University labs, robotics teachers and small integrators want a moving base that they can put their own arm, camera mast or load box on. They work in narrow aisles and cross ramps, door sills and wet yards. We want to offer them, from our catalogue, a four-wheel robot chassis with hub motors and every wheel steered. It must drive ahead, sideways and diagonally, and turn on the spot.

Users mount equipment with the M6 hammer nuts of the 30 mm profile series (slot 8), and take 48 V and a CAN connection from the vehicle. One person changes the battery without tools. An emergency stop must cut drive power without relying on software. The vehicle must hold itself on a ramp when power fails, and a user must be able to push it away after a drive fault.

We are a machine builder with metalworking, welding and assembly shops. Regional suppliers do castings, plastics, rubber, springs, coating, gears and electronics.

| Need | Target or limit |
|---|---|
| Volume | 120 a year |
| Payload, centred on the deck | 100 kg |
| Speed | 1.5 m/s |
| Ramp, fully loaded | 15° |
| Step, fully loaded | 50 mm |
| Turning on the spot | within a 1.0 m aisle |
| Length, height | 850 mm, 400 mm at most |
| Width, wheels at any angle | 650 mm at most |
| Mass with battery | 85 kg at most |
| Running time | 6 h at 240 W average, 48 V |
| Protection | IP54 |
| Cost to build | €7,000 at most |

## Design

**What one wheel has to do**

I budget 75 kg for the vehicle. With the payload that makes 175 kg, or 429 N on each wheel. A 15° ramp pulls back with 1,717 N × sin 15° = 444 N. On wheels of 100 mm radius that is 11.1 N m each, and 12 N m with 2% rolling resistance.

The step is harder. With both front wheels against a 50 mm edge, 858 N must be lifted over a lever of 87 mm, which is 74 N m. The front motors give 2T, and the rear pair's push at axle height adds another T. So each motor needs 25 N m, and the tyres need a grip of about 0.6. The rear wheels ask more: with the front pair up, they carry 1,717 N × 240/393 = 1,049 N. That takes just over 30 N m a motor and a front grip of 0.9, before the tilt adds load. With the centre of mass some 300 mm up, the tilt makes that about 33 N m and 1.1. Tyres that grip only 0.8 in front leave nearly 40 N m to each rear motor. For the structure I take a 3 g bump, 1.29 kN up on one wheel, and a kerb strike of 1.5 kN at the axle.

A geared hub motor would climb all day, but the hub must also hold a brake. I choose a direct-drive motor, 104 mm across the air gap and 30 mm long. It gives 8 N m continuously, 12 N m for five minutes and 30 N m at its peak. 8 N m is good for about 9°. Whether five minutes, or 450 m, cover the buyer's ramps is still to be asked; if not, the motor must grow. A spring-applied 16 N m brake beside it holds the 11.1 N m of the ramp without power. The tyre is solid, so it can't puncture.

A fork would support the wheel from both sides. Its outer leg, 20 mm thick like the inner one, would reach 262 mm from the vehicle's middle, past the body's side at 250 mm, and make the vehicle wider in straight driving. I use one leg on the inside. The kerb strike then bends the 20 mm C45 axle over 48 mm, with 72 N m. That is about 100 MPa at the leg's face, allowing for the cable bore and the clamp's flat.

**Fitting a battery between four turning wheels**

Each tyre sweeps a circle of 101 mm radius round its kingpin. With kingpins 380 mm apart across and 480 mm along, 178 mm stays free between left and right wheels, and 278 mm between front and rear. The battery is 198 mm wide, so down low it fits only crosswise. It slides out through the left door, and the electronics lie on a tray above it.

The bay leaves 1 mm above the battery and at each side, so the case can't grow. In it, 30 Ah of iron phosphate would weigh 13 kg and last 6 h only while new. The vehicle would come to 77 kg, for which the ramp asks 12.1 N m. I take 112 lithium-ion cells of 5 Ah, 14 in series and 8 side by side. Standing in one layer they need 322 × 184 mm of the case's 350 × 198, and give 40 Ah at about 11 kg. They burn more readily than iron phosphate and bear fewer charges. So the protection board watches every cell's voltage and the pack's temperature, and I buy only a pack tested to UN 38.3 and IEC 62619.

Sideways driving needs 90° of steering and turning on the spot needs 52°. I allow 100° each way, with a hard stop at 103°. Endless steering would need slip rings for motor, brake and sensors. With this range, one unbroken cable with a 280 mm free loop is enough.

**Keeping the kingpins upright**

A rigid chassis lifts a wheel on an uneven floor and loses its grip. A beam pivoted in the middle keeps contact but tilts both its kingpins. Two equal wishbones at each corner, 90 mm long and 80 mm apart, keep the kingpin vertical. They are milled from 6061. The upper and lower arms are the same piece, so one program makes 960 a year.

The coil-over damper lies on the diagonal. Its spring, 5 mm wire on a 28 mm mean diameter with five coils, gives about 56 N/mm. The leverage of 80/120 squared makes that 25 N/mm at the wheel. The payload adds 245 N a corner and lowers the deck 10 mm, half of the 20.5 mm travel.

**Steering under a low deck**

Turning a loaded tyre on the spot takes about 7 N m: 0.8 × 429 N on a mean lever of some 20 mm. A 0.5 N m motor through a 40:1 planetary reducer at 85% gives 17 N m, and 45 N m at its peak. Two 32005 taper bearings carry the wheel's forces, so the reducer sees torque only. At the peak its 5 mm key bears 92 MPa.

Height is the problem. A coupling between reducer and kingpin doesn't fit, so the reducer's shaft reaches 42.5 mm down into the hollow kingpin. At full bump the motor housing still comes within 3 mm of the deck.

**Frame and skin**

The suspension needs flat walls with accurate holes. A tube frame would need those walls added to it, so I make the frame from the walls: S235 plates of 3 and 4 mm, laser cut, slotted together and welded. The pivot plates are reamed first. The welded frame is set up on pins in their holes, and the other pivot holes are reamed in line, so welding distortion doesn't reach the arms.

The cost limit decides the skin. Moulded shells would look softer, but a mould of this size costs tens of thousands of euros, which puts hundreds on each vehicle at 120 a year. Rolled and bent 1.5 mm steel needs no mould. Legs and carriers are milled from 6061 for the same reason: castings would need patterns and would still go on the mill for their seats. The payload rails are extruded 6063, because the slot runs their whole length. They are screwed through the 4 mm aluminium deck into the bulkheads, and the caps that hold their ends into the cross members.

Two bulkheads, the battery bay, sealed doors and the deck enclose the electronics. Two fans draw air through filters, with a splash guard in front of each.

**Power, stop and cables**

Motors, reducers, brakes, drivers, encoders, bearings and the 48 V, 40 Ah battery are bought. One contact of the stop button breaks the contactor's coil directly, and a second tells the controller. The drives then lose power and the brakes close. A rear outlet gives the payload 48 V and CAN.

To push the vehicle, the user plugs a hand switch into a socket behind the right door. A release through the drivers would fail at the very wheel whose driver is dead, so this one feeds the brake coils directly, from the battery or a charger, past contactor, controller and drivers. Diodes in each brake plug keep the feed out of the driver. The brakes close when the switch is let go, or the vehicle could run off down a ramp. An open door would drag on the floor, so it is shut over the switch's lead, which is 4 mm thick and comes out between the hinges, where the foam seal fills a gap of 7 mm. The hand switch, with 2 m of lead and an angled plug, is to come in the box; it isn't in the model yet.

Each wheel cable leaves through the hollow axle, rises behind the leg under a cover and loops to a gland on the battery bay.

**Building and mending it**

Each corner is built on the bench: bearings and kingpin, carrier, encoder, reducer, motor, leg, wheel and arms. Filters, tray, electronics and battery bay go into the frame first. Then each corner is hung on two long pins. Door frames, shells, battery, doors, deck and rails follow.

To draw those pins the end shell must come off, since they are longer than the space in front of them. A hub change also means drawing its cable back to the driver. I accept the second to keep plugs out of the wheel wells.

**Against the brief**

- Payload: to be tested. The lower arm sees an estimated 150 MPa in the kerb strike.
- Speed: met, 1.5 m/s asks 143 rpm, and the motor's 250 W at 8 N m is 298 rpm.
- Ramp: to be tested. It asks 11.9 of the 12 N m that the motors give for five minutes; continuously they climb about 9°. A vehicle of 76 kg uses up the 12 N m, so a heavier one needs a stronger motor.
- Step: missed from a standstill. The rear wheels need nearly 40 N m a motor at a grip of 0.8, so the motors' peak of 30 N m must rise to at least 40 N m before the step is tested. The front ones need 25 N m and good grip; the legs clear it at 80 mm.
- Turning: met, an 842 mm circle over the body's corners.
- Size: met, 737 mm long over the socket caps, 581 mm wide at the worst wheel angle, 368 mm high at full droop.
- Mass: not shown. About 75 kg is a budget against 85 kg; the pieces have to be added up.
- Running time: to be tested. 48 V × 40 Ah is 1,920 Wh, which gives 8 h at 240 W when new. Aged to 80%, where a battery is usually replaced, it holds 1,536 Wh, which gives 6.4 h.
- IP54: to be tested.
- Payload mounting, power and CAN: met, with two slot 8 rails and an outlet for 48 V, 15 A and CAN.
- Battery change: met, with two latches, a catch and a handle.
- Stop: met, by a contact in the contactor's coil.
- Holding on a ramp: met by rating, 16 N m at each brake against 11.1 N m.
- Pushing after a fault: to be tested. The hand switch lifts the brakes without the drivers: four coils take 4 × 0.5 A = 2 A, and its socket carries 5 A. They lift only while battery or charger has power. A dead battery is changed first, and how long the coils bear full voltage has to be tested, as have turning the wheels straight by hand and pushing the loaded vehicle with one driver dead and its motors' leads shorted, as a burnt output stage can leave them.
- Cost and volume: not costed. Quotes and shop hours have to be set against €7,000 and 120 a year. Mould-free sheet metal, four equal corners and one wishbone for both places serve it, at 120 a year.

The weak spots are the missed step, the short ramp rating, the small bump travel left under load and the 3 mm under the deck. Before release I have to work out the deck's sag over the motors, and the arms and dampers for a bump that ends on the stops.

design.py (build123d, millimetres) builds the pieces and their assembly, and ends with product, the parts list, where each made piece names the folder of its shop programs. Its other words: bodies: what moves as one, the first standing still; joins: how the copies of a body hold; joints: a tree, each at 0 in the pose drawn; stops: copies that meet at the end of a range; loops: pins that close a linkage; couples: gears, screws, belts and cables; rolls: how it runs on the floor; springs: their two ends; cables: drawn only; order: each copy with the way it comes from, and how far; show: about six seconds of the product at work; along: threaded on before the wire is fixed; carries: the load of its use; yearly: how many are made in a year; spec: the ratings, loads, sizes and flows of such a product; drives: what moves each axis; tools: tool points with their payload. Part 1 of 4:

FILE: design.py
"""Four-wheel steered hub motor chassis."""

import math

from build123d import *


# ---------------------------------------------------------------- body; heights are above the floor
LENGTH, WIDTH, CORNER_R = 730, 500, 55
END_Y, SIDE_X = LENGTH / 2, WIDTH / 2
BAND_Z, DECK_Z, DECK_T = 230, 346, 4
DECK_TOP = DECK_Z + DECK_T
SKIN = 1.5  # shells, doors and leg covers; sheets are folded at an inside radius of their thickness
EDGE_BREAK = 0.3  # on the cut edges that a hand meets, where the piece is too large for the tumbler
SEAM_Y = 151
RETURN_W = 32  # the shell's flange against the bulkhead
RECESS_X, RECESS_DEEP, JOGGLE_R = 123, 15, 3
PANEL_Y, PANEL_Z = END_Y - RECESS_DEEP, 300
DECK_RECESS_X, DECK_RECESS_R = 119, 12
RIM_W, RIM_T = 17, 5  # tapped strip welded inside each shell
DECK_INSET, DECK_SIDE_Y, DECK_END_X = 10, (164, 304), 170
STOP_X, POWER_X, SOCKET_X = -89, -41, (39, 88)
BUTTON_D, SOCKET_D, SOCKET_FLANGE, SOCKET_PITCH, SOCKET_GASKET = 19, 22, 31, 24, 1
BUTTON_BACK, STOP_DEEP, POWER_DEEP, SOCKET_DEEP = 17, 30, 31, 20  # behind the panel
LIGHT_L, LIGHT_H, LIGHT_Z = 232, 16, 318.5
DIFFUSER_LAP, DIFFUSER_T = 5, 2.5
GRILLE_L, GRILLE_FLAT, GRILLE_H, GRILLE_Z = 218, 158, 38, 269.5
GRILLE_HOLE, GRILLE_PITCH, GRILLE_ROW = 5, 10, 8
GRILLE_T = 2  # stiff enough to be tumbled
GRILLE_STUDS = [(x, z) for x in (-116, 116) for z in (-17, 17)]
RAIL_X, RAIL_L, RAIL_W, RAIL_H = 117, 594, 25, 12
SLOT_MOUTH, SLOT_W, SLOT_FLOOR, SLOT_LIP = 8, 16.5, 4.8, 2.1  # slot 8 of the 30 mm profile series, for M6 hammer nuts 16 x 7.8
RAIL_SEAT, RAIL_BORE = 2, 10  # floor left under the rail's screws
CAP_L, CAP_HIGH, CAP_LOW, CAP_SCREW, CAP_SEAT, CAP_BORE = 30, 11, 7.5, 7, 4.5, 9.5
CAP_TONGUE, TONGUE_T = 6, 3
DOOR_Y, DOOR_TOP, DOOR_KNEE, DOOR_FOOT, DOOR_FOOT_Y, DOOR_LEAN, DOOR_LIP = 149.5, 345, 212, 129, 108, 10, 10
DOOR_SIDE_LIP = 8  # above the crease
DOOR_SLANT = math.atan2(DOOR_LEAN, DOOR_KNEE - DOOR_FOOT)
LATCH_Y, LATCH_Z, LATCH_CUT, LATCH_LIFT = 124, 282.5, (22, 38), 20
FRAME_X, FRAME_LIP, FRAME_TOP = 241.2, 20, 342.4  # the door frame, which the door's seal presses on
OPENING_Y, OPENING_Z = 138.5, 331.5
GASKET_W, GASKET_T = 15, 10  # squeezed to 7.3
DECK_SEAL = (10, 5)  # squeezed to 3.6
LATCH_PIVOT = (-4, 12.5)  # from the door's face and the latch's middle
HINGE_X, HINGE_Z, HINGE_Y, HINGE_L, HINGE_PITCH, HINGE_REACH, DOOR_OPEN = 237.5, 124.5, 65, 60, 36, 24, 121
BAY_Y, BAY_Z, BAY_T, BAY_X, BAY_BRIM_Y = 105, 126, 2, 231.3, 146
BAY_FLOOR = BAY_Z + BAY_T

# ---------------------------------------------------------------- frame and what it carries
PLATE_T, BULKHEAD_T, SLOT_PLAY = 4, 3, 0.2
SPINE_X, SPINE_Y, SPINE_TOP, ARCH_Z, LAP_Z = 22, 293, 337, 284.5, 311
BULKHEAD_X, BULKHEAD_FLANGE, FLANGE_SCREW_Y = 238, 21, 138
BULKHEAD_Y = SEAM_Y - BULKHEAD_T
INSERT_Y, INSERT_HOLE = BULKHEAD_Y - 0.4, 6  # tray and door frames slide in between the coated bulkheads; the screws draw their lips out
PLATE_X, PLATE_FOOT, PLATE_LAP_Z, WING_X, WING_EAR, WING_Y = 55, 228, 280, 114, 130, 314
LUG_Y, LUG_R, LUG_LAP_Z = 6.3, 10, 324  # the damper plates, each side of the damper's upper eye
DUCT_Z, DUCT_D, LOOM_X, LOOM_Z, LOOM_D = 310, 25, 62, 318, 20
DUCT_WAYS = {"stop": (-3, 4, 4), "power": (-5, -2, 4), "charger": (3, -3.5, 5.5), "outlet": (3, 3, 5.5)}  # x, z and diameter of the rear panel's cables
LOOM_WAYS = {"motor": (0, 3, 6), "encoder": (0, -3, 4)}
LAMP_CABLE, WHEEL_CABLE = 3, 8
WINDOW_Y, WINDOW_L, WINDOW_Z, WINDOW_H = 58, 96, 316, 24
FAN_X, FAN_Z, FAN_SIZE, FAN_T, FAN_PITCH, FILTER_T, MAT_D, MAT_T = 135, 308, 40, 20, 32, 5, 39, 3
GUARD_W, GUARD_OUT, GUARD_Z, GUARD_SCREW_Z, GUARD_PITCH = 70, 13, (272, 284, 334), 276.5, 50  # splash guards: foot, shelf and top
SHELL_SCREW_X, SHELL_SCREW_Z, KEEPER_Z = 230, (250, 326), 299.7
BAY_SCREW_X = (-205, -105, 105, 205)
RISER_X, RISER_Y, RISER_D, GLAND_D, GLAND_H = 62, 120, 14, 16, 23  # where the wheel cables come up
ANTENNA_D, COAX, COAX_AT, COAX_HOLE = 10, 2.5, (-72, 106), 8
TRAY_X, TRAY_Z, TRAY_T, TRAY_LIP, TRAY_SCREW_X, TRAY_SCREW_Z = 176, 282, 2, 24, (-150, -95, 95, 150), 267
TRAY_TOP, TRAY_Y, TRAY_LEFT = TRAY_Z + TRAY_T, INSERT_Y, -196
EAR_T = 4  # screw ears of the bought units
DRIVER_X, DRIVER_Y, DRIVER_PITCH, TERMINAL_X, TERMINAL_Z = 132, 70, 100, 88, 310
BOARD_X, BOARD_W, BOARD_L, BOARD_R, BOARD_T, BOARD_Z, BOARD_PITCH = 56, 58, 170, 3, 1.6, 290, (50, 120)
BOARD_PLUGS = {"stop": (-12, -78), "power": (4, -67), "lamp": (-16, 78), "left fan": (0, 78), "right fan": (16, 78), "receiver": (0, 67),
               "front CAN": (19, 32), "rear CAN": (19, -32), "supply": (19, -11), "contactor": (19, 11), "host": (19, -49)}
BUS_PITCH, RECEIVER_AT, RECEIVER_BOX, RECEIVER_PITCH = 116, (-56, 10), (40, 44, 14), 56
DIODES_AT, DIODES_BOX, DIODES_PITCH = (-42, -83), (24, 38, 42), 50
BATTERY, HANDLE_Z, HANDLE_OUT, HANDLE_H = (350, 198, 145), 230, 32, 14
RUNNER, SILL = (390, 20, 5), (10, 202, 5)  # on the bay's floor; the runners carry the battery over the hinges' nuts, and each door's seal presses on a sill
BATTERY_Z = BAY_FLOOR + RUNNER[2]
STRIP, STRIP_RAMP, STRIP_X, STRIP_Y, STRIP_Z = (360, 20, 3), 20, (-190, -222), 85, 185  # under the tray and on the bay's walls; they leave the battery 1 mm above and each side
PAD_D, PAD_L = 25, 40  # on the left door; it stands 1.5 behind the battery's handle
CATCH_X, CATCH_PITCH, CATCH_PILOT, CATCH_LIFT = -179.5, 30, 10, 14  # its 6 mm pin stands 1.5 behind the battery
DOCK_X, DOCK_T, DOCK_Y, DOCK_TOP, DOCK_FOOT, DOCK_SCREW_Y = 175, 4, 95, 276, 26, (-70, 70)
PLUG_Z, PLUG_CUT, PLUG_FLOAT, PLUG_FRAME, PLUG_PITCH, POLE_Y, POLE_D = 157, (52, 14), 2, (26, 64, 24), 76, 20, 6
RELEASE_AT, RELEASE_BOX, RELEASE_PITCH = (74, 222), (30, 40, 36), 52  # the socket for the brakes' hand switch, behind the right door
FUSE_Z, FUSE_PITCH, CONTACTOR_Z, CONTACTOR_PITCH, CONVERTER_AT, CONVERTER_PITCH = 198, 44, 248, 54, (-62, 222), 82

# ---------------------------------------------------------------- suspension
KING_X, KING_Y = 190, 240  # half the track and half the wheelbase
PIVOT_X, ARM_L, LOWER_Z, UPPER_Z = 36, 90, 240, 320
OUTER_X = PIVOT_X + ARM_L
DAMPER_L, DAMPER_OPEN, DAMPER_SHUT = math.hypot(ARM_L, UPPER_Z - LOWER_Z), 124, 110  # between the eyes; its ends are the suspension's stops
DROOP, BUMP = (abs(DAMPER_L ** 2 - end ** 2) / (2 * (UPPER_Z - LOWER_Z)) for end in (DAMPER_OPEN, DAMPER_SHUT))
PIN_D, BUSH_D, BUSH_T, FORK_Y = 8, 10, 1, 41  # the wrapped bushes are sold oversize, and take their bore from a seat of 10 H7
ARM_T, ARM_HALF, ARM_GAP = 16, FORK_Y - BUSH_T - 0.15, 20  # the bushes' flanges stand 0.15 from the frame's plates and 0.1 from the carrier
ARM_WEB, ARM_FILLET = (24, 51), 12  # from and to; 1.5 kN on the axle, fore or aft, stresses the lower arm to 150 MPa
PIN_LONG, PIN_SHORT, NUT_PILOT = 2 * (FORK_Y + PLATE_T), 80, 0.8
NECK_D, NECK_L = {5: 3.86, 6: 4.58}, {5: 2.4, 6: 2.6}  # ISO 7379: the neck between shoulder and thread, for M5 and M6
WELD_NUT_D, WELD_NUT_H = 13, 10  # long, to reach past the inner pin's neck
DAMPER_D, EYE_W, SEAT_D, SPRING_AT, BUMPER_L = 22, 12, 35, 20, 15  # the bump rubber takes the last 2 mm of the stroke
SPRING_D, SPRING_WIRE, SPRING_COILS, SPRING_FITTED, SPRING_FREE = 33, 5, 5, 65, 69.5
COLLAR_H, EYE_ROOM, FINE_PITCH = 8, 23, 1.5

# ---------------------------------------------------------------- steering
STEER_POSE, STEER_RANGE, STEER_RATIO = 90, 100, 40  # the controller's range
HOUSING_Z, HOUSING_D, HOUSING_FLANGE, BOLT_R, BOLT_ANGLE = 223, 106, 6, 48, 25
STOP_R, STOP_D, STOP_Z = 46, 8, 208
LIMIT, LIMIT_R, LIMIT_Z, LIMIT_GROOVE = 103, 37, 206.5, (8.4, 4)  # a pin on the leg meets the ends of a groove in the housing while the wheel's cable is still slack
BARREL_D, BARREL_H, CUP_D, TAPER_T, CLIP_T, SEAL_T = 58, 40, 47, 15, 1.75, 7
KINGPIN_Z, KINGPIN_FLANGE, KINGPIN_FLANGE_T, KINGPIN_SCREW_R, DOWEL_D, DOWEL_PLAY = 214, 48, 7, 19, 4, 0.03
CONE_Z = 231  # back of the lower bearing's cone
CLIP_Z = CONE_Z + TAPER_T
NUT_Z = CLIP_Z + CLIP_T + TAPER_T
ENCODER_Z, ENCODER_D, ENCODER_BORE, CARRIER_TOP, KINGPIN_TOP = 272, 64, 22, 278, 275.5
ENCODER_GAP = 0.3  # over the encoder, which is bonded on its seat: the reducer bears on the carrier alone
ENCODER_SEAT = ENCODER_Z - ENCODER_GAP
TAB_T, TAB_W, TAB_R = 1.25, 5, 10.5  # tab washer DIN 5406 MB5
DRIVE_D, DRIVE_Z, KING_HOLLOW, KING_KEY_Z = 14, 233, (20, 229), 254.5  # the reducer's shaft reaches down into the kingpin
CARRIER_Z = HOUSING_Z + HOUSING_FLANGE
CARRIER_W, TOWER_W, TOWER_X, TOWER_TOP, WAIST_X, LUG_H, NOTCH_W = 84, 37.8, (118, 147), 328, 130, 10, 9
REDUCER_D, REDUCER_H, REDUCER_SCREW_R, MOTOR_PILOT, MOTOR_BARREL = 84, 24, 38, 1.5, 66
MOTOR_Z = CARRIER_TOP + REDUCER_H
MOTOR_D, MOTOR_STACK, MOTOR_SEAT, MOTOR_CEILING, MOTOR_H, MOTOR_FLANGE, MOTOR_BOSS = 60, 10, 18, 23.5, 26, 7, 22
WAVE_H = 0.9  # the wave washer over the rotor's bearing, 1.9 free
KING_KEY = {"shaft": DRIVE_D, "w": 5, "long": 40, "deep": 3, "hub": 2.3}  # DIN 6885 A; 92 MPa on its flank at 45 N m
KEY_SHAFT = 20
AXLE_KEY = {"shaft": KEY_SHAFT, "w": 6, "long": 20, "deep": 3.5, "hub": 2.8}  # DIN 6885 A; 86 MPa at 30 N m without the press fit's help

# ---------------------------------------------------------------- leg; x runs outward from the kingpin
LEG_W, LEG_FACE, LEG_BACK, LEG_TOP, LEG_ARM_Z, LEG_GUSSET, LEG_FOOT = 53, -42, -62, 217, 205, 12, 92
LEG_HEEL, HEEL_TOP, CLIP_AT, CLIP_REACH, CLIP_WALL = -68, 124, 164, 12, 1.2  # under the cover: the axle's long seat and the cable's clip
CLAMP_Z, CLAMP_ROWS, CLAMP_SCREW_Y, CLAMP_SEAT, CLAMP_BORE, CLAMP_RELIEF = 80, 13, 16, 86.5, 10.5, 4  # four M6 keep the seat shut up to 104 N m; a 3 g bump asks 75
COVER_EDGE, COVER_BACK, COVER_WEB_Z, COVER_SCREW_X, COVER_SCREW_Z = -47, -84, 85, -54, (112, 211)
COVER_NOTCH_Z, COVER_NOTCH_H, COVER_NOTCH_X, NOTCH_CABLE_X = 198.5, 13, -77, -70
VENT_Z, VENT_D, VENT_W, VENT_PITCH, VENT_ANGLE, VENTS = 107, 38, 3, 6.2, 50, 6

# ---------------------------------------------------------------- wheel; z runs outward from the tyre's middle
AXLE_Z, WHEEL_OFFSET, TYRE_R, TYRE_W, BLOCKS = 100, 6, 100, 63, 44
HUB_R, HUB_HALF, HUB_WALL, HUB_SCREW_R, HUB_SCREWS = 67, 30, 3, 62, 6
CONE_R, DISH_R, BOSS_R, OUTER_DISH, OUTER_BOSS, INNER_DISH, INNER_BOSS = 58, 46, 23, 38, 44, -42, -46
RIM_HALF, SPIGOT_PLAY = HUB_HALF - HUB_WALL, 0.06
RIM_R, MAGNET_SEAT_R, RIM_LAND_R, TYRE_BORE = 66, 58, 56, 129  # the tyre is stretched over the knurled rim
RIM_GROOVES, RIM_GROOVE_R = [(-9, -3), (3, 9)], 62  # the tyre's two ribs lie in them, and the tyre is bonded
RIM_KNURL = (8 - RIM_HALF, RIM_HALF - 10)  # from and to; the rim is drawn smooth
STATOR_Z, STATOR_L, STATOR_R, STATOR_BORE, SLOTS, POLES = -20, 30, 52, 66, 27, 30
HALL_PITCH = 3 * 360 / SLOTS  # a Hall sensor in every third slot, one for each phase
SPIDER_FOOT, SPIDER_WEB, BRAKE_Z, BRAKE_SCREW_R = -23, -3, 17, 23.5
DRIVE_BOSS_R, DRIVE_FLATS, RING_BOSS_R, RING_SHOULDER_R = 21, 38, 25, 27
SPLINE_TEETH, SPLINE_ROOT, SPLINE_TIP, BRAKE_HUB_L = 24, 22.8, 24.8, 10  # the brake's steel hub, 50 x 2 x 24
READER_ANGLE, READER_W, READER_SEAT = -35, 12, 1  # the wheel encoder's notch in the spider
INNER_BEARING_Z, OUTER_BEARING_Z, SHIM_T = -38, 32, 0.5
AXLE_D, AXLE_BORE, AXLE_BORE_TO, AXLE_FLAT, AXLE_KEY_Z, AXLE_EXIT_Z = 20, 11, -12, 8.5, 8.5, -16
AXLE_NOTCH = (LEG_HEEL - WHEEL_OFFSET - 0.1, LEG_FACE - WHEEL_OFFSET + 0.1)  # the flat ends in a shoulder each side of the clamp, so the axle cannot walk out
AXLE_END, AXLE_SLOT = LEG_HEEL - WHEEL_OFFSET - 3, (9, 10)  # the cable bends up through a slot in the axle's end: width and length

CLEAR = {3: 3.4, 4: 4.5, 5: 5.5, 6: 6.6}  # ISO 273 clearance holes
SUNK_HEAD, SUNK_HOLE = 11.2, 6  # ISO 10642 M5, and its hole in the deck
CLINCH_HOLE = {4: 5.4, 5: 6.4}
DEEP = {"motor": 16, "housing": 15, "stop pin": 11, "limit pin": 11, "clamp": 18, "leg cover": 11, "clip": 11, "hub": 13}  # blind holes
LEAD = 0.5  # lead-in chamfer
TIGHT, PIN_TIGHT = 0.02, 0.03  # interference on the diameter: bearing rings and the leg's dowel; bushes and pins
HUB_TIGHT = 0.028  # N7 seats for the wheel's C3 bearings, tight in the aluminium up to 78 C; retaining compound for 150 C holds the rings above that
UP = (Align.CENTER, Align.CENTER, Align.MIN)
DOWN = (Align.CENTER, Align.CENTER, Align.MAX)

# ---------------------------------------------------------------- turned sections: (radius, z) or (radius, z, chamfer)
AXLE = [(AXLE_BORE / 2, AXLE_END, 1), (AXLE_D / 2, AXLE_END, 1), (AXLE_D / 2, INNER_BEARING_Z + 12), (12.5, INNER_BEARING_Z + 12, LEAD), (12.5, SPIDER_WEB, LEAD),
        (KEY_SHAFT / 2 + 0.02, SPIDER_WEB), (KEY_SHAFT / 2 + 0.02, BRAKE_Z + 4), (9.75, BRAKE_Z + 5), (9.75, OUTER_BEARING_Z - SHIM_T, 0.3), (7.5, OUTER_BEARING_Z - SHIM_T), (7.5, OUTER_BEARING_Z + 9, LEAD),
        (0, OUTER_BEARING_Z + 9), (0, AXLE_BORE_TO + 2), (AXLE_BORE / 2, AXLE_BORE_TO)]
SPIDER = [(29, SPIDER_FOOT, LEAD), (36, SPIDER_FOOT, LEAD), (36, STATOR_Z), (STATOR_BORE / 2 - 0.02, STATOR_Z), (STATOR_BORE / 2 - 0.02, BRAKE_Z, 1), (15.98, BRAKE_Z),
          (15.98, BRAKE_Z + 3, LEAD), (KEY_SHAFT / 2, BRAKE_Z + 3, LEAD), (KEY_SHAFT / 2, SPIDER_WEB, 0.8), (29, SPIDER_WEB)]
WHEEL_RIM = [(MAGNET_SEAT_R, -RIM_HALF, LEAD), (RIM_R, -RIM_HALF, LEAD), *[p for a, b in RIM_GROOVES for p in ((RIM_R, a), (RIM_GROOVE_R, a), (RIM_GROOVE_R, b), (RIM_R, b))],
             (RIM_R, RIM_HALF, LEAD), (RIM_LAND_R, RIM_HALF, LEAD), (RIM_LAND_R, STATOR_Z + STATOR_L), (MAGNET_SEAT_R, STATOR_Z + STATOR_L)]
END_SEAT, AXLE_SEAT = (32 - HUB_TIGHT) / 2, (42 - HUB_TIGHT) / 2  # for the 6002 and the 6004
OUTER_COVER = [(END_SEAT, RIM_HALF - 3, LEAD), (RIM_LAND_R - SPIGOT_PLAY, RIM_HALF - 3, LEAD), (RIM_LAND_R - SPIGOT_PLAY, RIM_HALF), (HUB_R, RIM_HALF), (HUB_R, HUB_HALF, LEAD), (CONE_R, HUB_HALF), (DISH_R, OUTER_DISH),
               (BOSS_R, OUTER_DISH), (BOSS_R, OUTER_BOSS, 0.8), (0, OUTER_BOSS), (0, OUTER_BEARING_Z + 10), (13, OUTER_BEARING_Z + 10), (13, OUTER_BEARING_Z + 9), (END_SEAT, OUTER_BEARING_Z + 9)]
INNER_COVER = [(17.5, INNER_BOSS, LEAD), (BOSS_R, INNER_BOSS, 0.8), (BOSS_R, INNER_DISH), (DISH_R, INNER_DISH), (CONE_R, -HUB_HALF), (HUB_R, -HUB_HALF, LEAD), (HUB_R, -RIM_HALF),
               (MAGNET_SEAT_R - SPIGOT_PLAY, -RIM_HALF), (MAGNET_SEAT_R - SPIGOT_PLAY, 3 - RIM_HALF, LEAD), (AXLE_SEAT, 3 - RIM_HALF, LEAD), (AXLE_SEAT, INNER_BEARING_Z), (17.5, INNER_BEARING_Z)]
KING_THREAD = (NUT_Z - KINGPIN_Z, ENCODER_Z - KINGPIN_Z)  # M25 x 1.5 for a KM5 nut
KING_RELIEF = (KING_THREAD[0] - 3.5, KING_THREAD[0] - 0.5, 22.6)  # from, to, diameter
KINGPIN = [(KING_HOLLOW[0] / 2, 0, LEAD), (KINGPIN_FLANGE / 2 - 0.02, 0, LEAD), (KINGPIN_FLANGE / 2 - 0.02, KINGPIN_FLANGE_T, LEAD), (15, KINGPIN_FLANGE_T), (15, CONE_Z - KINGPIN_Z, LEAD), (12.51, CONE_Z - KINGPIN_Z),
           (12.51, KING_RELIEF[0]), (KING_RELIEF[2] / 2, KING_RELIEF[0]), (KING_RELIEF[2] / 2, KING_RELIEF[1]), (12.5, KING_RELIEF[1]), (12.5, KING_THREAD[1], 1), (ENCODER_BORE / 2 - 0.01, KING_THREAD[1]),
           (ENCODER_BORE / 2 - 0.01, KINGPIN_TOP - KINGPIN_Z, LEAD), (DRIVE_D / 2, KINGPIN_TOP - KINGPIN_Z, LEAD), (DRIVE_D / 2, KING_HOLLOW[1] - KINGPIN_Z), (KING_HOLLOW[0] / 2, KING_HOLLOW[1] - KINGPIN_Z)]
CLIP_GROOVE = (CLIP_Z - HOUSING_Z - 0.05, CLIP_Z - HOUSING_Z + CLIP_T + 0.05, 49.5)  # DIN 472 groove for a 47 bore: from, to, diameter
CUP_SEAT = (CUP_D - TIGHT) / 2
BEARING_HOUSING = [(CUP_SEAT, 0, 0.8), (HOUSING_D / 2, 0, LEAD), (HOUSING_D / 2, HOUSING_FLANGE, LEAD), (BARREL_D / 2 - 0.02, HOUSING_FLANGE), (BARREL_D / 2 - 0.02, BARREL_H, 1), (CUP_SEAT, BARREL_H, 0.8),
                   (CUP_SEAT, CLIP_GROOVE[1]), (CLIP_GROOVE[2] / 2, CLIP_GROOVE[1]), (CLIP_GROOVE[2] / 2, CLIP_GROOVE[0]), (CUP_SEAT, CLIP_GROOVE[0])]
MOTOR_HOUSING = [(MOTOR_D / 2 + 0.03, 0, LEAD), (REDUCER_D / 2, 0, LEAD), (REDUCER_D / 2, MOTOR_FLANGE, LEAD), (MOTOR_BARREL / 2, MOTOR_FLANGE),
                 (MOTOR_BARREL / 2, MOTOR_H, 1), (0, MOTOR_H), (0, MOTOR_CEILING + WAVE_H), (8, MOTOR_CEILING + WAVE_H), (8, MOTOR_SEAT, LEAD), (MOTOR_D / 2 + 0.03, MOTOR_SEAT)]
ROTOR_FLAT, ROTOR_FLAT_TO = 3.3, 3  # the D of the reducer's 8 mm input
ROTOR_SEAT = 8.006  # k5 for the 688
ROTOR_HUB = [(0, -2), (3.99, -2, LEAD), (3.99, 4.5), (18.5, 4.5), (18.5, 6), (16.48, 6), (16.48, 17, LEAD), (5.2, 17), (5.2, MOTOR_CEILING - 5), (ROTOR_SEAT / 2, MOTOR_CEILING - 5), (ROTOR_SEAT / 2, MOTOR_CEILING - 0.3, LEAD), (0, MOTOR_CEILING - 0.3)]
SPRING_COLLAR = [(DAMPER_D / 2, 0, LEAD), (SEAT_D / 2, 0, LEAD), (SEAT_D / 2, COLLAR_H, LEAD), (DAMPER_D / 2, COLLAR_H, LEAD)]


# ---------------------------------------------------------------- sketches that several pieces share
def chamfered(section):
    """The corner points of a turned section, with its chamfers drawn out."""
    points = []
    for before, here, after in zip(section[-1:] + section[:-1], section, section[1:] + section[:1]):
        for other in (before, after) if len(here) > 2 else ():
            share = here[2] / math.dist(here[:2], other[:2])
            points.append((here[0] + (other[0] - here[0]) * share, here[1] + (other[1] - here[1]) * share))
        if len(here) == 2:
            points.append(here)
    return points


def half_section(section):
    with BuildSketch(Plane.XZ) as sketch:
        Polygon(*chamfered(section), align=None)
    return sketch.sketch


def beside(path, gap):
    """The polyline that runs gap to the left of path."""
    normals = [Vector(a[1] - b[1], b[0] - a[0]).normalized() for a, b in zip(path, path[1:])]
    mitres = [(m + n) / (1 + m.dot(n)) for m, n in zip(normals[:1] + normals, normals + normals[-1:])]
    return [(p[0] + gap * m.X, p[1] + gap * m.Y) for p, m in zip(path, mitres)]


def near(vertices, *points):
    return [v for v in vertices if any(math.dist((v.X, v.Y), p) < 0.01 for p in points)]


def bent(plane, path, thick, radii=None):
    """The section of a bent sheet: one face along path, the metal to its left, an inside radius at each corner."""
    other = beside(path, thick)
    with BuildSketch(plane) as sketch:
        Polygon(*path, *other[::-1], align=None)
        for k, radius in enumerate(radii or [thick] * (len(path) - 2), 1):
            a, b, c = (Vector(p) for p in path[k - 1:k + 2])
            inside, outside = (other[k], path[k]) if (b - a).cross(c - b).Z > 0 else (path[k], other[k])
            fillet(near(sketch.vertices(), outside), radius + thick)
            fillet(near(sketch.vertices(), inside), radius)
    return sketch.sketch


def lip(start, end, outward, toward, high, thick):
    """A flange along a sheet's edge. start and end lie on the face that is outside the bend; it stands high toward the other side."""
    start, end, outward, toward = Vector(start), Vector(end), Vector(outward), Vector(toward)
    with BuildPart() as flange:
        with BuildSketch(Plane(start, outward, outward.cross(toward))):
            with Locations((0, 2 * thick)):
                Circle(2 * thick)
                Circle(thick, mode=Mode.SUBTRACT)
            Rectangle(2 * thick, 2 * thick, align=Align.MIN, mode=Mode.INTERSECT)
            with Locations((thick, 2 * thick)):
                Rectangle(thick, high - 2 * thick, align=Align.MIN)
        extrude(amount=(end - start).length, dir=(end - start).normalized())
    return flange.part


def long_edges(faces, thick):
    """The edges of a sheet's cut faces, but for those across its thickness."""
    return [edge for face in faces for edge in face.edges() if abs(edge.length - thick) > 0.01]


def ring(radius, count, start=0):
    return [(radius * math.cos(math.radians(start + k * 360 / count)), radius * math.sin(math.radians(start + k * 360 / count))) for k in range(count)]


def square(x, y, pitch):
    return [(x + a * pitch / 2, y + b * pitch / 2) for a, b in ((1, 1), (-1, -1), (1, -1), (-1, 1))]


def mirrored(half):
    """A polyline on the right of the middle, continued by its mirror image."""
    return half + [(-x, y) for x, y in half[::-1]]


def across(y):
    """The upright plane at y, with sketch x along x and sketch y up; its normal is -y."""
    return Plane.XZ.offset(-y)


# ---------------------------------------------------------------- hole patterns
END_SCREWS = [(s * x, y) for s in (1, -1) for x, y in [(SIDE_X - DECK_INSET, DECK_SIDE_Y[0]), (SIDE_X - DECK_INSET, DECK_SIDE_Y[1]), (DECK_END_X, END_Y - DECK_INSET)]]
FRONT_SCREWS, REAR_SCREWS = END_SCREWS + [(0, END_Y - DECK_INSET)], END_SCREWS + [(0, PANEL_Y - DECK_INSET)]
DECK_SCREWS = FRONT_SCREWS + [(-x, -y) for x, y in REAR_SCREWS]
CAP_SCREW_Y = RAIL_L / 2 + CAP_SCREW
RAIL_SCREWS = [(x, y) for x in (-RAIL_X, RAIL_X) for y in (-FLANGE_SCREW_Y, FLANGE_SCREW_Y)]
CAP_SCREWS = [(x, y) for x in (-RAIL_X, RAIL_X) for y in (-CAP_SCREW_Y, CAP_SCREW_Y)]
PIVOTS = [(x, z) for x in (-PIVOT_X, PIVOT_X) for z in (LOWER_Z, UPPER_Z)]
SHELL_HOLES = [(x, z) for x in (-SHELL_SCREW_X, SHELL_SCREW_X) for z in SHELL_SCREW_Z]
KEEPERS = [(x, KEEPER_Z) for x in (-SHELL_SCREW_X, SHELL_SCREW_X)]
FAN_HOLES = [p for x in (-FAN_X, FAN_X) for p in square(x, FAN_Z, FAN_PITCH)[:2]]
FILTER_HOLES = [p for x in (-FAN_X, FAN_X) for p in square(x, FAN_Z, FAN_PITCH)[2:]]
GUARD_SCREWS = [(x + e * GUARD_PITCH / 2, GUARD_SCREW_Z) for x in (-FAN_X, FAN_X) for e in (-1, 1)]
BAY_SCREWS = [(x, y) for y in (FLANGE_SCREW_Y, -FLANGE_SCREW_Y) for x in BAY_SCREW_X]
RISERS = [(x, y) for x in (-RISER_X, RISER_X) for y in (-RISER_Y, RISER_Y)]
ANTENNAS, COAX_HOLES = [(0, RISER_Y), (0, -RISER_Y)], [(COAX_AT[0], s * COAX_AT[1]) for s in (1, -1)]
HINGE_SCREWS = [(s * (HINGE_X - HINGE_REACH), y + e * HINGE_PITCH / 2) for s in (1, -1) for y in (-HINGE_Y, HINGE_Y) for e in (-1, 1)]
DOCK_SCREWS = [(DOCK_X + DOCK_FOOT - 9, y) for y in DOCK_SCREW_Y]
DOCK_HOLES = [p for e in (-0.5, 0.5) for p in [(e * PLUG_PITCH, PLUG_Z), (POLE_Y + e * FUSE_PITCH, FUSE_Z), (POLE_Y + e * CONTACTOR_PITCH, CONTACTOR_Z), (CONVERTER_AT[0], CONVERTER_AT[1] + e * CONVERTER_PITCH),
                                                  (RELEASE_AT[0], RELEASE_AT[1] + e * RELEASE_PITCH)]]
DRIVERS = [(x, y) for x in (DRIVER_X, -DRIVER_X) for y in (DRIVER_Y, -DRIVER_Y)]
TRAY_NUTS = [(x, y + e * pitch) for x, y, pitch in [*((*p, DRIVER_PITCH) for p in DRIVERS), (0, 0, BUS_PITCH), (*RECEIVER_AT, RECEIVER_PITCH), (*DIODES_AT, DIODES_PITCH), (CATCH_X, 0, CATCH_PITCH)] for e in (-0.5, 0.5)]
BOARD_HOLES = [(a * BOARD_PITCH[0] / 2, b * BOARD_PITCH[1] / 2) for a in (-1, 1) for b in (-1, 0, 1)]
SOCKET_HOLES = [p for x in SOCKET_X for p in square(x, PANEL_Z, SOCKET_PITCH)]
HOUSING_BOLTS = ring(BOLT_R, 2, BOLT_ANGLE) + ring(BOLT_R, 2, -BOLT_ANGLE)
MOTOR_SCREWS = ring(REDUCER_SCREW_R, 4, 45)
KINGPIN_SCREWS, DOWEL_AT = ring(KINGPIN_SCREW_R, 6, 30), (KINGPIN_SCREW_R, 0)
CLAMP_X = (LEG_FACE + LEG_HEEL) / 2
CLAMP_SCREWS = [(CLAMP_X + e * CLAMP_ROWS / 2, y) for e in (-1, 1) for y in (-CLAMP_SCREW_Y, CLAMP_SCREW_Y)]
HUB_HOLES, BRAKE_SCREWS, LEAD_HOLES = ring(HUB_SCREW_R, HUB_SCREWS), ring(BRAKE_SCREW_R, 3, 60), ring(BRAKE_SCREW_R, 3)


# ---------------------------------------------------------------- frame: laser-cut plates, slotted together and MIG welded
# The pivot plates are reamed before welding. The welded frame is set up on pins in their holes, and the cross members and damper plates are reamed in line with them from each end.
def spine_edges(plate):
    """Its feet and its ends stand open in the wheel wells."""
    feet, (rear, *_, front) = plate.faces().group_by(Axis.Z)[0], plate.faces().group_by(Axis.Y)
    return long_edges(feet + rear + front, PLATE_T)


def make_spine_plate(edges_broken=True):
    outline = mirrored([(BULKHEAD_Y, ARCH_Z), (BULKHEAD_Y, BAND_Z), (SPINE_Y, BAND_Z), (SPINE_Y, SPINE_TOP), (BULKHEAD_Y - 24, SPINE_TOP), (BULKHEAD_Y - 33, DECK_Z)])
    laps = [(SEAM_Y - BULKHEAD_T / 2, BULKHEAD_T, LAP_Z)] + [(KING_Y + e * (y + PLATE_T / 2), PLATE_T, z) for y, z in ((FORK_Y, PLATE_LAP_Z), (LUG_Y, LUG_LAP_Z)) for e in (-1, 1)]
    with BuildPart() as plate:
        with BuildSketch(Plane.YZ):
            Polygon(*outline, align=None)
            for y, thick, floor in laps:
                with Locations((y, floor), (-y, floor)):
                    Rectangle(thick + SLOT_PLAY, DECK_Z - floor, align=(Align.CENTER, Align.MIN), mode=Mode.SUBTRACT)
            with Locations((WINDOW_Y, WINDOW_Z), (-WINDOW_Y, WINDOW_Z)):
                RectangleRounded(WINDOW_L, WINDOW_H, 5, mode=Mode.SUBTRACT)
            with Locations((KING_Y, PLATE_LAP_Z), (-KING_Y, PLATE_LAP_Z)):
                Circle(20, mode=Mode.SUBTRACT)
        extrude(amount=PLATE_T / 2, both=True)
        if edges_broken:
            chamfer(spine_edges(plate), EDGE_BREAK)
    return plate.part


def spine_slots(up_to):
    with BuildSketch(Plane.XZ) as sketch:
        with Locations((-SPINE_X, up_to), (SPINE_X, up_to)):
            Rectangle(PLATE_T + SLOT_PLAY, up_to - PLATE_FOOT + 1, align=(Align.CENTER, Align.MAX))
    return sketch.sketch


def make_bulkhead():
    """Its outer face lies on y = 0."""
    with BuildPart() as plate:
        extrude(bent(Plane.YZ, [(-BULKHEAD_FLANGE, BAND_Z), (0, BAND_Z), (0, DECK_Z), (-BULKHEAD_FLANGE, DECK_Z)], BULKHEAD_T), BULKHEAD_X, both=True)
        extrude(spine_slots(LAP_Z), BULKHEAD_FLANGE, both=True, mode=Mode.SUBTRACT)
        with BuildSketch(Plane.XZ):
            for points, d in [([(0, DUCT_Z)], DUCT_D), ([(-LOOM_X, LOOM_Z), (LOOM_X, LOOM_Z)], LOOM_D), ([(-FAN_X, FAN_Z), (FAN_X, FAN_Z)], FAN_SIZE - 4),
                              (FAN_HOLES + FILTER_HOLES + GUARD_SCREWS, 3), (SHELL_HOLES + KEEPERS, CLEAR[5]), ([(x, TRAY_SCREW_Z) for x in TRAY_SCREW_X], CLINCH_HOLE[4])]:
                with Locations(*points):
                    Circle(d / 2)
        extrude(amount=BULKHEAD_T, mode=Mode.SUBTRACT)
        with Locations(*[(x, FLANGE_SCREW_Y - SEAM_Y, BAND_Z) for x in BAY_SCREW_X], *[(x, FLANGE_SCREW_Y - SEAM_Y, DECK_Z - BULKHEAD_T) for x in (-RAIL_X, RAIL_X)]):
            Cylinder(CLINCH_HOLE[5] / 2, BULKHEAD_T, align=UP, mode=Mode.SUBTRACT)
    return plate.part


def pivot_holes(y):
    """Places on the face that the pins enter."""
    return [Location((x, y, z), (-90, 0, 0)) for x, z in PIVOTS]


def duct_hole():
    with BuildSketch(Plane.XZ) as sketch:
        with Locations((0, DUCT_Z)):
            Circle(DUCT_D / 2)
    return sketch.sketch


def make_pivot_plate():
    with BuildPart() as plate:
        with BuildSketch(Plane.XZ):
            with Locations((0, PLATE_FOOT)):
                RectangleRounded(2 * PLATE_X, SPINE_TOP - PLATE_FOOT, 10, align=(Align.CENTER, Align.MIN))
        extrude(amount=PLATE_T)
        extrude(spine_slots(PLATE_LAP_Z), PLATE_T, mode=Mode.SUBTRACT)
        extrude(duct_hole(), PLATE_T, mode=Mode.SUBTRACT)
        with Locations(*pivot_holes(0)):
            CounterSinkHole(PIN_D / 2, PIN_D / 2 + LEAD, PLATE_T, 90)
    return plate.part


def make_damper_plate():
    """Carries the upper pins beside the dampers' eyes; the panel's cables pass under its arch."""
    with BuildPart() as plate:
        with BuildSketch(Plane.XZ):
            with Locations((0, UPPER_Z - LUG_R)):
                RectangleRounded(2 * (PIVOT_X + LUG_R), SPINE_TOP - UPPER_Z + LUG_R, LUG_R, align=(Align.CENTER, Align.MIN))
            with Locations((0, DUCT_Z)):
                Circle(DUCT_D / 2, mode=Mode.SUBTRACT)
            with Locations((-PIVOT_X, UPPER_Z), (PIVOT_X, UPPER_Z)):
                Circle(PIN_D / 2, mode=Mode.SUBTRACT)
        extrude(amount=PLATE_T)
        extrude(spine_slots(LUG_LAP_Z), PLATE_T, mode=Mode.SUBTRACT)
    return plate.part


def make_cross_member():
    """The outer pivot plate, with wings that carry the ends of the rails; their webs end short of the outer pins' heads. Its inner face lies on y = 0."""
    face = KING_Y + FORK_Y
    with BuildPart() as plate:
        extrude(bent(Plane.YZ, [(WING_Y - face, DECK_Z), (0, DECK_Z), (0, PLATE_FOOT)], PLATE_T), WING_X, both=True)
        with BuildSketch(Plane.XZ) as outline:
            Polygon(*mirrored([(PLATE_X, PLATE_FOOT), (PLATE_X, PLATE_LAP_Z), (WING_X, UPPER_Z), (WING_X, DECK_Z)]), align=None)
            fillet(outline.vertices().group_by(Axis.Y)[0] + outline.vertices().group_by(Axis.Y)[1], 10)
        extrude(amount=face - WING_Y, mode=Mode.INTERSECT)
        with Locations((0, WING_Y - face, DECK_Z)):
            Box(2 * WING_EAR, WING_Y - face - 3 * PLATE_T, PLATE_T, align=(Align.CENTER, Align.MAX, Align.MAX))
        extrude(spine_slots(PLATE_LAP_Z), -PLATE_T, mode=Mode.SUBTRACT)
        extrude(duct_hole(), -PLATE_T, mode=Mode.SUBTRACT)
        with Locations(*pivot_holes(PLATE_T)):
            CounterSinkHole(PIN_D / 2, PIN_D / 2 + LEAD, PLATE_T, 90)
        with Locations(*[(x, CAP_SCREW_Y - face, DECK_Z) for x in (-RAIL_X, RAIL_X)]):
            Cylinder(CLINCH_HOLE[5] / 2, PLATE_T, align=DOWN, mode=Mode.SUBTRACT)
    return plate.part


def bay_edges(bay):
    """Both mouths, but for the floor's two bends, and the brims."""
    mouths, (rear, *_, front) = bay.faces().filter_by(GeomType.PLANE).filter_by(lambda face: abs(face.normal_at().X) > 0.9), bay.faces().group_by(Axis.Y)
    return [edge for edge in long_edges(mouths + rear + front, BAY_T) if edge.geom_type == GeomType.LINE or edge.center().Z > DOOR_KNEE]


def make_battery_bay(edges_broken=True):
    mouth = BAY_X + (DOOR_KNEE - BAY_Z - 2 * BAY_T) * math.tan(DOOR_SLANT)
    section = mirrored([(-BAY_BRIM_Y, BAND_Z - BAY_T), (-BAY_Y, BAND_Z - BAY_T), (-BAY_Y, BAY_Z)])
    with BuildPart() as bay:
        extrude(bent(Plane.YZ, section, BAY_T), mouth, both=True)
        with BuildSketch(Plane.XZ):
            Polygon(*mirrored([(BAY_X, BAY_Z), (BAY_X, BAY_Z + 2 * BAY_T), (mouth, DOOR_KNEE), (mouth, BAND_Z)]), align=None)
        extrude(amount=BAY_BRIM_Y, both=True, mode=Mode.INTERSECT)
        with BuildSketch(Plane.XY.offset(BAY_Z)):
            for points, d in [(BAY_SCREWS + DOCK_SCREWS, CLEAR[5]), (RISERS, GLAND_D + 0.2), (ANTENNAS, ANTENNA_D + 0.2), (HINGE_SCREWS, CLINCH_HOLE[4])]:
                with Locations(*points):
                    Circle(d / 2)
        extrude(amount=BAND_Z - BAY_Z, mode=Mode.SUBTRACT)
        if edges_broken:
            chamfer([edge for edge in bay_edges(bay) if edge.center().Z > BAY_Z + 2 * BAY_T], EDGE_BREAK)
            with BuildSketch(Plane.XZ):
                with Locations((0, BAY_Z + BAY_T / 2)), GridLocations(2 * BAY_X, BAY_T, 2, 2):
                    RegularPolygon(EDGE_BREAK, 4)
            extrude(amount=BAY_Y - 2 * BAY_T, both=True, mode=Mode.SUBTRACT)
    return bay.part


def make_tray():
    edge = TRAY_LEFT + 2 * TRAY_T
    with BuildPart() as tray:
        with BuildSketch(Plane.XY.offset(TRAY_Z)):
            with Locations((edge, 0)):
                Rectangle(TRAY_X - edge, 2 * (TRAY_Y - 2 * TRAY_T), align=(Align.MIN, Align.CENTER))
            for points, d in [(TRAY_NUTS, CLINCH_HOLE[4]), (RISERS, RISER_D), (COAX_HOLES, COAX_HOLE), ([(BOARD_X + x, y) for x, y in BOARD_HOLES], 4.2), ([(CATCH_X, 0)], CATCH_PILOT + 0.2)]:
                with Locations(*points):
                    Circle(d / 2, mode=Mode.SUBTRACT)
        extrude(amount=TRAY_T)
        for side in (1, -1):
            y = side * (TRAY_Y - 2 * TRAY_T)
            add(lip((edge + 6, y, TRAY_TOP), (TRAY_X, y, TRAY_TOP), (0, side, 0), (0, 0, -1), TRAY_LIP, TRAY_T))
        add(lip((edge, -BAY_Y, TRAY_Z), (edge, BAY_Y, TRAY_Z), (-1, 0, 0), (0, 0, 1), TRAY_LIP, TRAY_T))
        with Locations(*[(x, 0, TRAY_SCREW_Z) for x in TRAY_SCREW_X]):
            Cylinder(CLEAR[4] / 2, 2 * TRAY_Y, rotation=(90, 0, 0), mode=Mode.SUBTRACT)
    return tray.part


def make_battery_dock():
    """End stop of the battery; it carries the plug, the fuse, the contactor, the converter and the brakes' release socket."""
    with BuildPart() as dock:
        extrude(bent(Plane.XZ, [(DOCK_X, DOCK_TOP), (DOCK_X, BAY_FLOOR), (DOCK_X + DOCK_FOOT, BAY_FLOOR)], DOCK_T), DOCK_Y, both=True)
        with BuildSketch(Plane.YZ.offset(DOCK_X)):
            with Locations((0, PLUG_Z)):
                RectangleRounded(*[size + 2 * PLUG_FLOAT for size in PLUG_CUT], 2)
            with Locations(*DOCK_HOLES):
                Circle(4 / 2)
        extrude(amount=DOCK_T, mode=Mode.SUBTRACT)
        with Locations(*[(x, y, BAY_FLOOR) for x, y in DOCK_SCREWS]):
            Cylinder(CLINCH_HOLE[5] / 2, DOCK_T, align=UP, mode=Mode.SUBTRACT)
    return dock.part


def make_door_frame():
    """Stands on the battery bay's brims, between the bulkheads; the shells' screws hold its lips."""
    edge, top = INSERT_Y - 2 * SKIN, FRAME_TOP - 2 * SKIN
    with BuildPart() as frame:
        with BuildSketch(Plane.YZ.offset(FRAME_X)):
            with Locations((0, BAND_Z)):
                Rectangle(2 * edge, top - BAND_Z, align=(Align.CENTER, Align.MIN))
                Rectangle(2 * OPENING_Y, OPENING_Z - BAND_Z, align=(Align.CENTER, Align.MIN), mode=Mode.SUBTRACT)
        extrude(amount=-SKIN)
        add(lip((FRAME_X, 2 - edge, top), (FRAME_X, edge - 2, top), (0, 0, 1), (-1, 0, 0), FRAME_LIP, SKIN))
        for side in (1, -1):
            add(lip((FRAME_X, side * edge, BAND_Z + 2 * BULKHEAD_T + 0.5), (FRAME_X, side * edge, top - 2), (0, side, 0), (-1, 0, 0), FRAME_LIP, SKIN))
        with Locations(*[(SHELL_SCREW_X, 0, z) for z in (*SHELL_SCREW_Z, KEEPER_Z)]):
            Cylinder(INSERT_HOLE / 2, 2 * BULKHEAD_Y, rotation=(90, 0, 0), mode=Mode.SUBTRACT)
    return frame.part

def make_splash_guard():
    """Stands between the tyre and an air filter; the bulkhead's face lies on y = 0."""
    foot, shelf, top = GUARD_Z
    with BuildPart() as guard:
        extrude(bent(Plane.YZ, [(SKIN, foot), (SKIN, shelf), (GUARD_OUT, shelf), (GUARD_OUT, top)], SKIN), GUARD_W / 2, both=True)
        with BuildSketch(Plane.XZ):
            with Locations((-GUARD_PITCH / 2, GUARD_SCREW_Z), (GUARD_PITCH / 2, GUARD_SCREW_Z)):
                Circle(CLEAR[3] / 2)
        extrude(amount=-SKIN, mode=Mode.SUBTRACT)
    return guard.part


# ---------------------------------------------------------------- shells, deck and doors; both shells are drawn at +y
FRONT_PATH = mirrored([(SIDE_X, SEAM_Y), (SIDE_X, END_Y)])
REAR_PATH = mirrored([(SIDE_X, SEAM_Y), (SIDE_X, END_Y), (RECESS_X + RECESS_DEEP, END_Y), (RECESS_X, PANEL_Y)])


def shell_section(path):
    corners = [SKIN, CORNER_R - SKIN] + [JOGGLE_R] * (len(path) - 4) + [CORNER_R - SKIN, SKIN]
    return bent(Plane.XY.offset(BAND_Z), [(SIDE_X - RETURN_W, SEAM_Y), *path, (RETURN_W - SIDE_X, SEAM_Y)], SKIN, corners)


def shell_edges(shell):
    """The lower edge, by which the vehicle is lifted."""
    return long_edges(shell.faces().group_by(Axis.Z)[0], SKIN)


def window_edges(shell):
    """The grille's window in the front shell lies open too."""
    return shell.faces().sort_by(Axis.Y)[-1].inner_wires().sort_by(Axis.Z)[0].edges()


def make_front_shell(edges_broken=True):
    with BuildPart() as shell:
        extrude(shell_section(FRONT_PATH), DECK_Z - BAND_Z, dir=(0, 0, 1))
        with BuildSketch(across(END_Y)):
            with Locations((0, LIGHT_Z)):
                Rectangle(LIGHT_L, LIGHT_H)
            with Locations((0, GRILLE_Z)):
                Polygon(*mirrored([(GRILLE_FLAT / 2, -GRILLE_H / 2), (GRILLE_L / 2, 0), (GRILLE_FLAT / 2, GRILLE_H / 2)]), align=None)
        extrude(amount=SKIN, mode=Mode.SUBTRACT)
        with BuildSketch(across(SEAM_Y)):
            with Locations(*SHELL_HOLES, *KEEPERS):
                Circle(CLINCH_HOLE[5] / 2)
        extrude(amount=-SKIN, mode=Mode.SUBTRACT)
        if edges_broken:
            chamfer(shell_edges(shell) + window_edges(shell), EDGE_BREAK)
    return shell.part


def make_rear_shell(edges_broken=True):
    with BuildPart() as shell:
        extrude(shell_section(REAR_PATH), DECK_Z - BAND_Z, dir=(0, 0, 1))
        with BuildSketch(across(PANEL_Y)):
            for points, d in [([(STOP_X, PANEL_Z), (POWER_X, PANEL_Z)], BUTTON_D + 0.2), ([(x, PANEL_Z) for x in SOCKET_X], SOCKET_D), (SOCKET_HOLES, CLEAR[3])]:
                with Locations(*[(-x, z) for x, z in points]):
                    Circle(d / 2)
        extrude(amount=SKIN, mode=Mode.SUBTRACT)
        with BuildSketch(across(SEAM_Y)):
            with Locations(*SHELL_HOLES, *KEEPERS):
                Circle(CLINCH_HOLE[5] / 2)
        extrude(amount=-SKIN, mode=Mode.SUBTRACT)
        if edges_broken:
            chamfer(shell_edges(shell), EDGE_BREAK)
    return shell.part


def shell_rim(path, screws):
    inset = SKIN + 0.1
    path = beside([(SIDE_X, SEAM_Y + 2 * SKIN), *path[1:-1], (-SIDE_X, SEAM_Y + 2 * SKIN)], inset)
    corners = [CORNER_R - inset - RIM_W] + [JOGGLE_R + inset] * (len(path) - 4) + [CORNER_R - inset - RIM_W]
    with BuildPart() as rim:
        extrude(bent(Plane.XY, path, RIM_W, corners), RIM_T, dir=(0, 0, 1))
        with Locations(*screws):
            Cylinder(5 / 2, RIM_T, align=UP, mode=Mode.SUBTRACT)
    return rim.part


def make_front_rim():
    return shell_rim(FRONT_PATH, FRONT_SCREWS)


def make_rear_rim():
    return shell_rim(REAR_PATH, REAR_SCREWS)


def make_deck(edges_broken=True):
    recess = [(DECK_RECESS_X, -PANEL_Y), (DECK_RECESS_X + RECESS_DEEP, -END_Y)]
    corners = [(SIDE_X, -END_Y), (SIDE_X, END_Y)]
    with BuildPart() as deck:
        with BuildSketch() as outline:
            Polygon(*mirrored(recess + corners), align=None)
            fillet(near(outline.vertices(), *mirrored(corners)), CORNER_R)
            fillet(near(outline.vertices(), *mirrored(recess)), DECK_RECESS_R)
            with Locations(*RAIL_SCREWS, *CAP_SCREWS):
                Circle(CLEAR[5] / 2, mode=Mode.SUBTRACT)
        extrude(amount=DECK_T)
        if edges_broken:
            chamfer([edge for face in deck.faces().filter_by(Axis.Z) for edge in face.outer_wire().edges()], EDGE_BREAK)
        with Locations(*[(x, y, DECK_T) for x, y in DECK_SCREWS]):
            CounterSinkHole(SUNK_HOLE / 2, SUNK_HEAD / 2, DECK_T, 90)
    return deck.part


RAIL_SECTION = mirrored([(RAIL_W / 2, 0), (RAIL_W / 2, RAIL_H - 0.8), (RAIL_W / 2 - 0.8, RAIL_H), (SLOT_MOUTH / 2, RAIL_H), (SLOT_MOUTH / 2, RAIL_H - SLOT_LIP), (SLOT_W / 2, RAIL_H - SLOT_LIP), (SLOT_W / 2, SLOT_FLOOR)])


def make_rail():
    with BuildPart() as rail:
        with BuildSketch(Plane.YZ):
            Polygon(*RAIL_SECTION, align=None)
        extrude(amount=RAIL_L / 2, both=True)
        with Locations((-FLANGE_SCREW_Y, 0, RAIL_H), (FLANGE_SCREW_Y, 0, RAIL_H)):
            CounterBoreHole(CLEAR[5] / 2, RAIL_BORE / 2, RAIL_H - RAIL_SEAT, RAIL_H)
    return rail.part


def make_rail_cap():
    """Closes the slot; its tongue holds the rail's end down."""
    with BuildPart() as cap:
        with BuildSketch(Plane.XZ):
            Polygon((0, 0), (CAP_L, 0), (CAP_L, CAP_LOW), (0, CAP_HIGH), align=None)
        extrude(amount=RAIL_W / 2, both=True)
        fillet(cap.edges().filter_by(Axis.Z).group_by(Axis.X)[-1], 1.5)
        with Locations((0, 0, SLOT_FLOOR)):
            Box(CAP_TONGUE, SLOT_MOUTH - 3.2, TONGUE_T, align=(Align.MAX, Align.CENTER, Align.MIN))
        with Locations((CAP_SCREW, 0, CAP_HIGH)):
            CounterBoreHole(CLEAR[5] / 2, CAP_BORE / 2, CAP_HIGH - CAP_SEAT, CAP_HIGH)
    return cap.part


# The door's lower panel, from the crease: x along the door, y up the slope, z outward.
DOOR_SLOPE = Plane((0, 0, DOOR_KNEE), (0, 1, 0), (math.cos(DOOR_SLANT), 0, -math.sin(DOOR_SLANT)))
DOOR_PATH = [(-DOOR_LEAN, DOOR_FOOT), (0, DOOR_KNEE), (0, DOOR_TOP)]
DOOR_DROP = math.hypot(DOOR_LEAN, DOOR_KNEE - DOOR_FOOT)


def door_edges(door):
    """Top, foot and the four lips: the cut faces that are longer than a latch's cut-out."""
    cuts = door.faces().filter_by(GeomType.PLANE).filter_by(lambda face: face.area < SKIN * face.outer_wire().length / 2)
    return long_edges(cuts.filter_by(lambda face: face.area > SKIN * (LATCH_CUT[1] + 1)), SKIN)


def make_door(edges_broken=True):
    """Its face lies on x = 0. The lips are parted at the crease so that they can be bent"""
    edge, foot = DOOR_Y - 2 * SKIN, DOOR_FOOT_Y - 2 * SKIN
    with BuildPart() as door:
        extrude(bent(Plane.XZ, DOOR_PATH, SKIN), edge, both=True)
        for side in (1, -1):
            top, bottom = Vector(side * edge, -1), Vector(side * foot, -DOOR_DROP)
            with BuildSketch(DOOR_SLOPE):
                Polygon(top, bottom, (side * edge, -DOOR_DROP), align=None)
            extrude(amount=2 * SKIN, both=True, mode=Mode.SUBTRACT)
            way = (bottom - top).normalized()
            start, end = (DOOR_SLOPE.from_local_coords(p) for p in (top + way * 2, bottom - way * 2))
            add(lip(start, end, (DOOR_SLOPE.x_dir * -way.Y + DOOR_SLOPE.y_dir * way.X) * side, -DOOR_SLOPE.z_dir, DOOR_LIP, SKIN))
            add(lip((0, side * edge, DOOR_KNEE + 1), (0, side * edge, DOOR_TOP), (0, side, 0), (-1, 0, 0), DOOR_SIDE_LIP, SKIN))
        with BuildSketch(Plane.YZ):
            with Locations((-LATCH_Y, LATCH_Z), (LATCH_Y, LATCH_Z)):
                Rectangle(*LATCH_CUT)
        extrude(amount=-SKIN, mode=Mode.SUBTRACT)
        if edges_broken:
            chamfer(door_edges(door), EDGE_BREAK)
    return door.part


def make_grille():
    holes = [(k * GRILLE_PITCH / 2, row * GRILLE_ROW) for row in range(-2, 3) for k in range(-21, 22) if (k + row) % 2 == 0]
    reach = lambda z: GRILLE_L / 2 - abs(z) * (GRILLE_L - GRILLE_FLAT) / GRILLE_H
    with BuildPart() as grille:
        with BuildSketch():
            RectangleRounded(GRILLE_L + 32, GRILLE_H + 16, 4)
            with Locations(*[(x, z) for x, z in holes if abs(x) < reach(z)]):
                Circle(GRILLE_HOLE / 2, mode=Mode.SUBTRACT)
            with Locations(*GRILLE_STUDS):
                Circle(5.8 / 2, mode=Mode.SUBTRACT)
        extrude(amount=GRILLE_T)
    return grille.part


def make_diffuser():
    with BuildPart() as diffuser:
        with BuildSketch():
            RectangleRounded(LIGHT_L + 2 * DIFFUSER_LAP, LIGHT_H + 2 * DIFFUSER_LAP, 2)
        extrude(amount=-DIFFUSER_T)
        with BuildSketch():
            RectangleRounded(LIGHT_L - 0.4, LIGHT_H - 0.4, 0.5)
        extrude(amount=SKIN)
    return diffuser.part


# ---------------------------------------------------------------- suspension and steering
def wishbone_plan():
    with BuildSketch() as plan:
        with Locations((ARM_L / 2, 0)):
            Rectangle(ARM_L + ARM_T, 2 * ARM_HALF)
        with Locations((ARM_WEB[0], 0)):
            RectangleRounded(ARM_L, 2 * ARM_GAP, ARM_FILLET, align=(Align.MAX, Align.CENTER), mode=Mode.SUBTRACT)
        with Locations((ARM_WEB[1] + ARM_L / 2, 0)):
            SlotOverall(ARM_L, 2 * ARM_GAP, mode=Mode.SUBTRACT)
    return plan.sketch


def make_wishbone():
    """Upper and lower arm alike; the deep fork takes the damper, so it faces outward below and inward above."""
    with BuildPart() as arm:
        extrude(wishbone_plan(), ARM_T / 2, both=True)
        with BuildSketch(Plane.XZ):
            with Locations((ARM_L / 2, 0)):
                SlotCenterToCenter(ARM_L, ARM_T)
        extrude(amount=ARM_HALF, both=True, mode=Mode.INTERSECT)
        with Locations(*[Location((x, s * y, 0), (-90 * s * out, 0, 0)) for x in (0, ARM_L) for y, out in ((ARM_HALF, 1), (ARM_GAP, -1)) for s in (1, -1)]):
            CounterSinkHole(BUSH_D / 2, BUSH_D / 2 + BUSH_T, ARM_HALF - ARM_GAP, 90)  # either mouth leads a bush in and clears the bend of its flange
    return arm.part


def carrier_plan():
    inner, outer = (x - KING_X for x in TOWER_X)
    with BuildSketch(Plane.XY.offset(CARRIER_Z)) as plan:
        Circle(HOUSING_D / 2)
        Rectangle(HOUSING_D, CARRIER_W, mode=Mode.INTERSECT)
        Rectangle(-inner, TOWER_W, align=(Align.MAX, Align.CENTER))
        fillet([v for v in plan.vertices() if inner < v.X < outer], 8.5)
    return plan.sketch
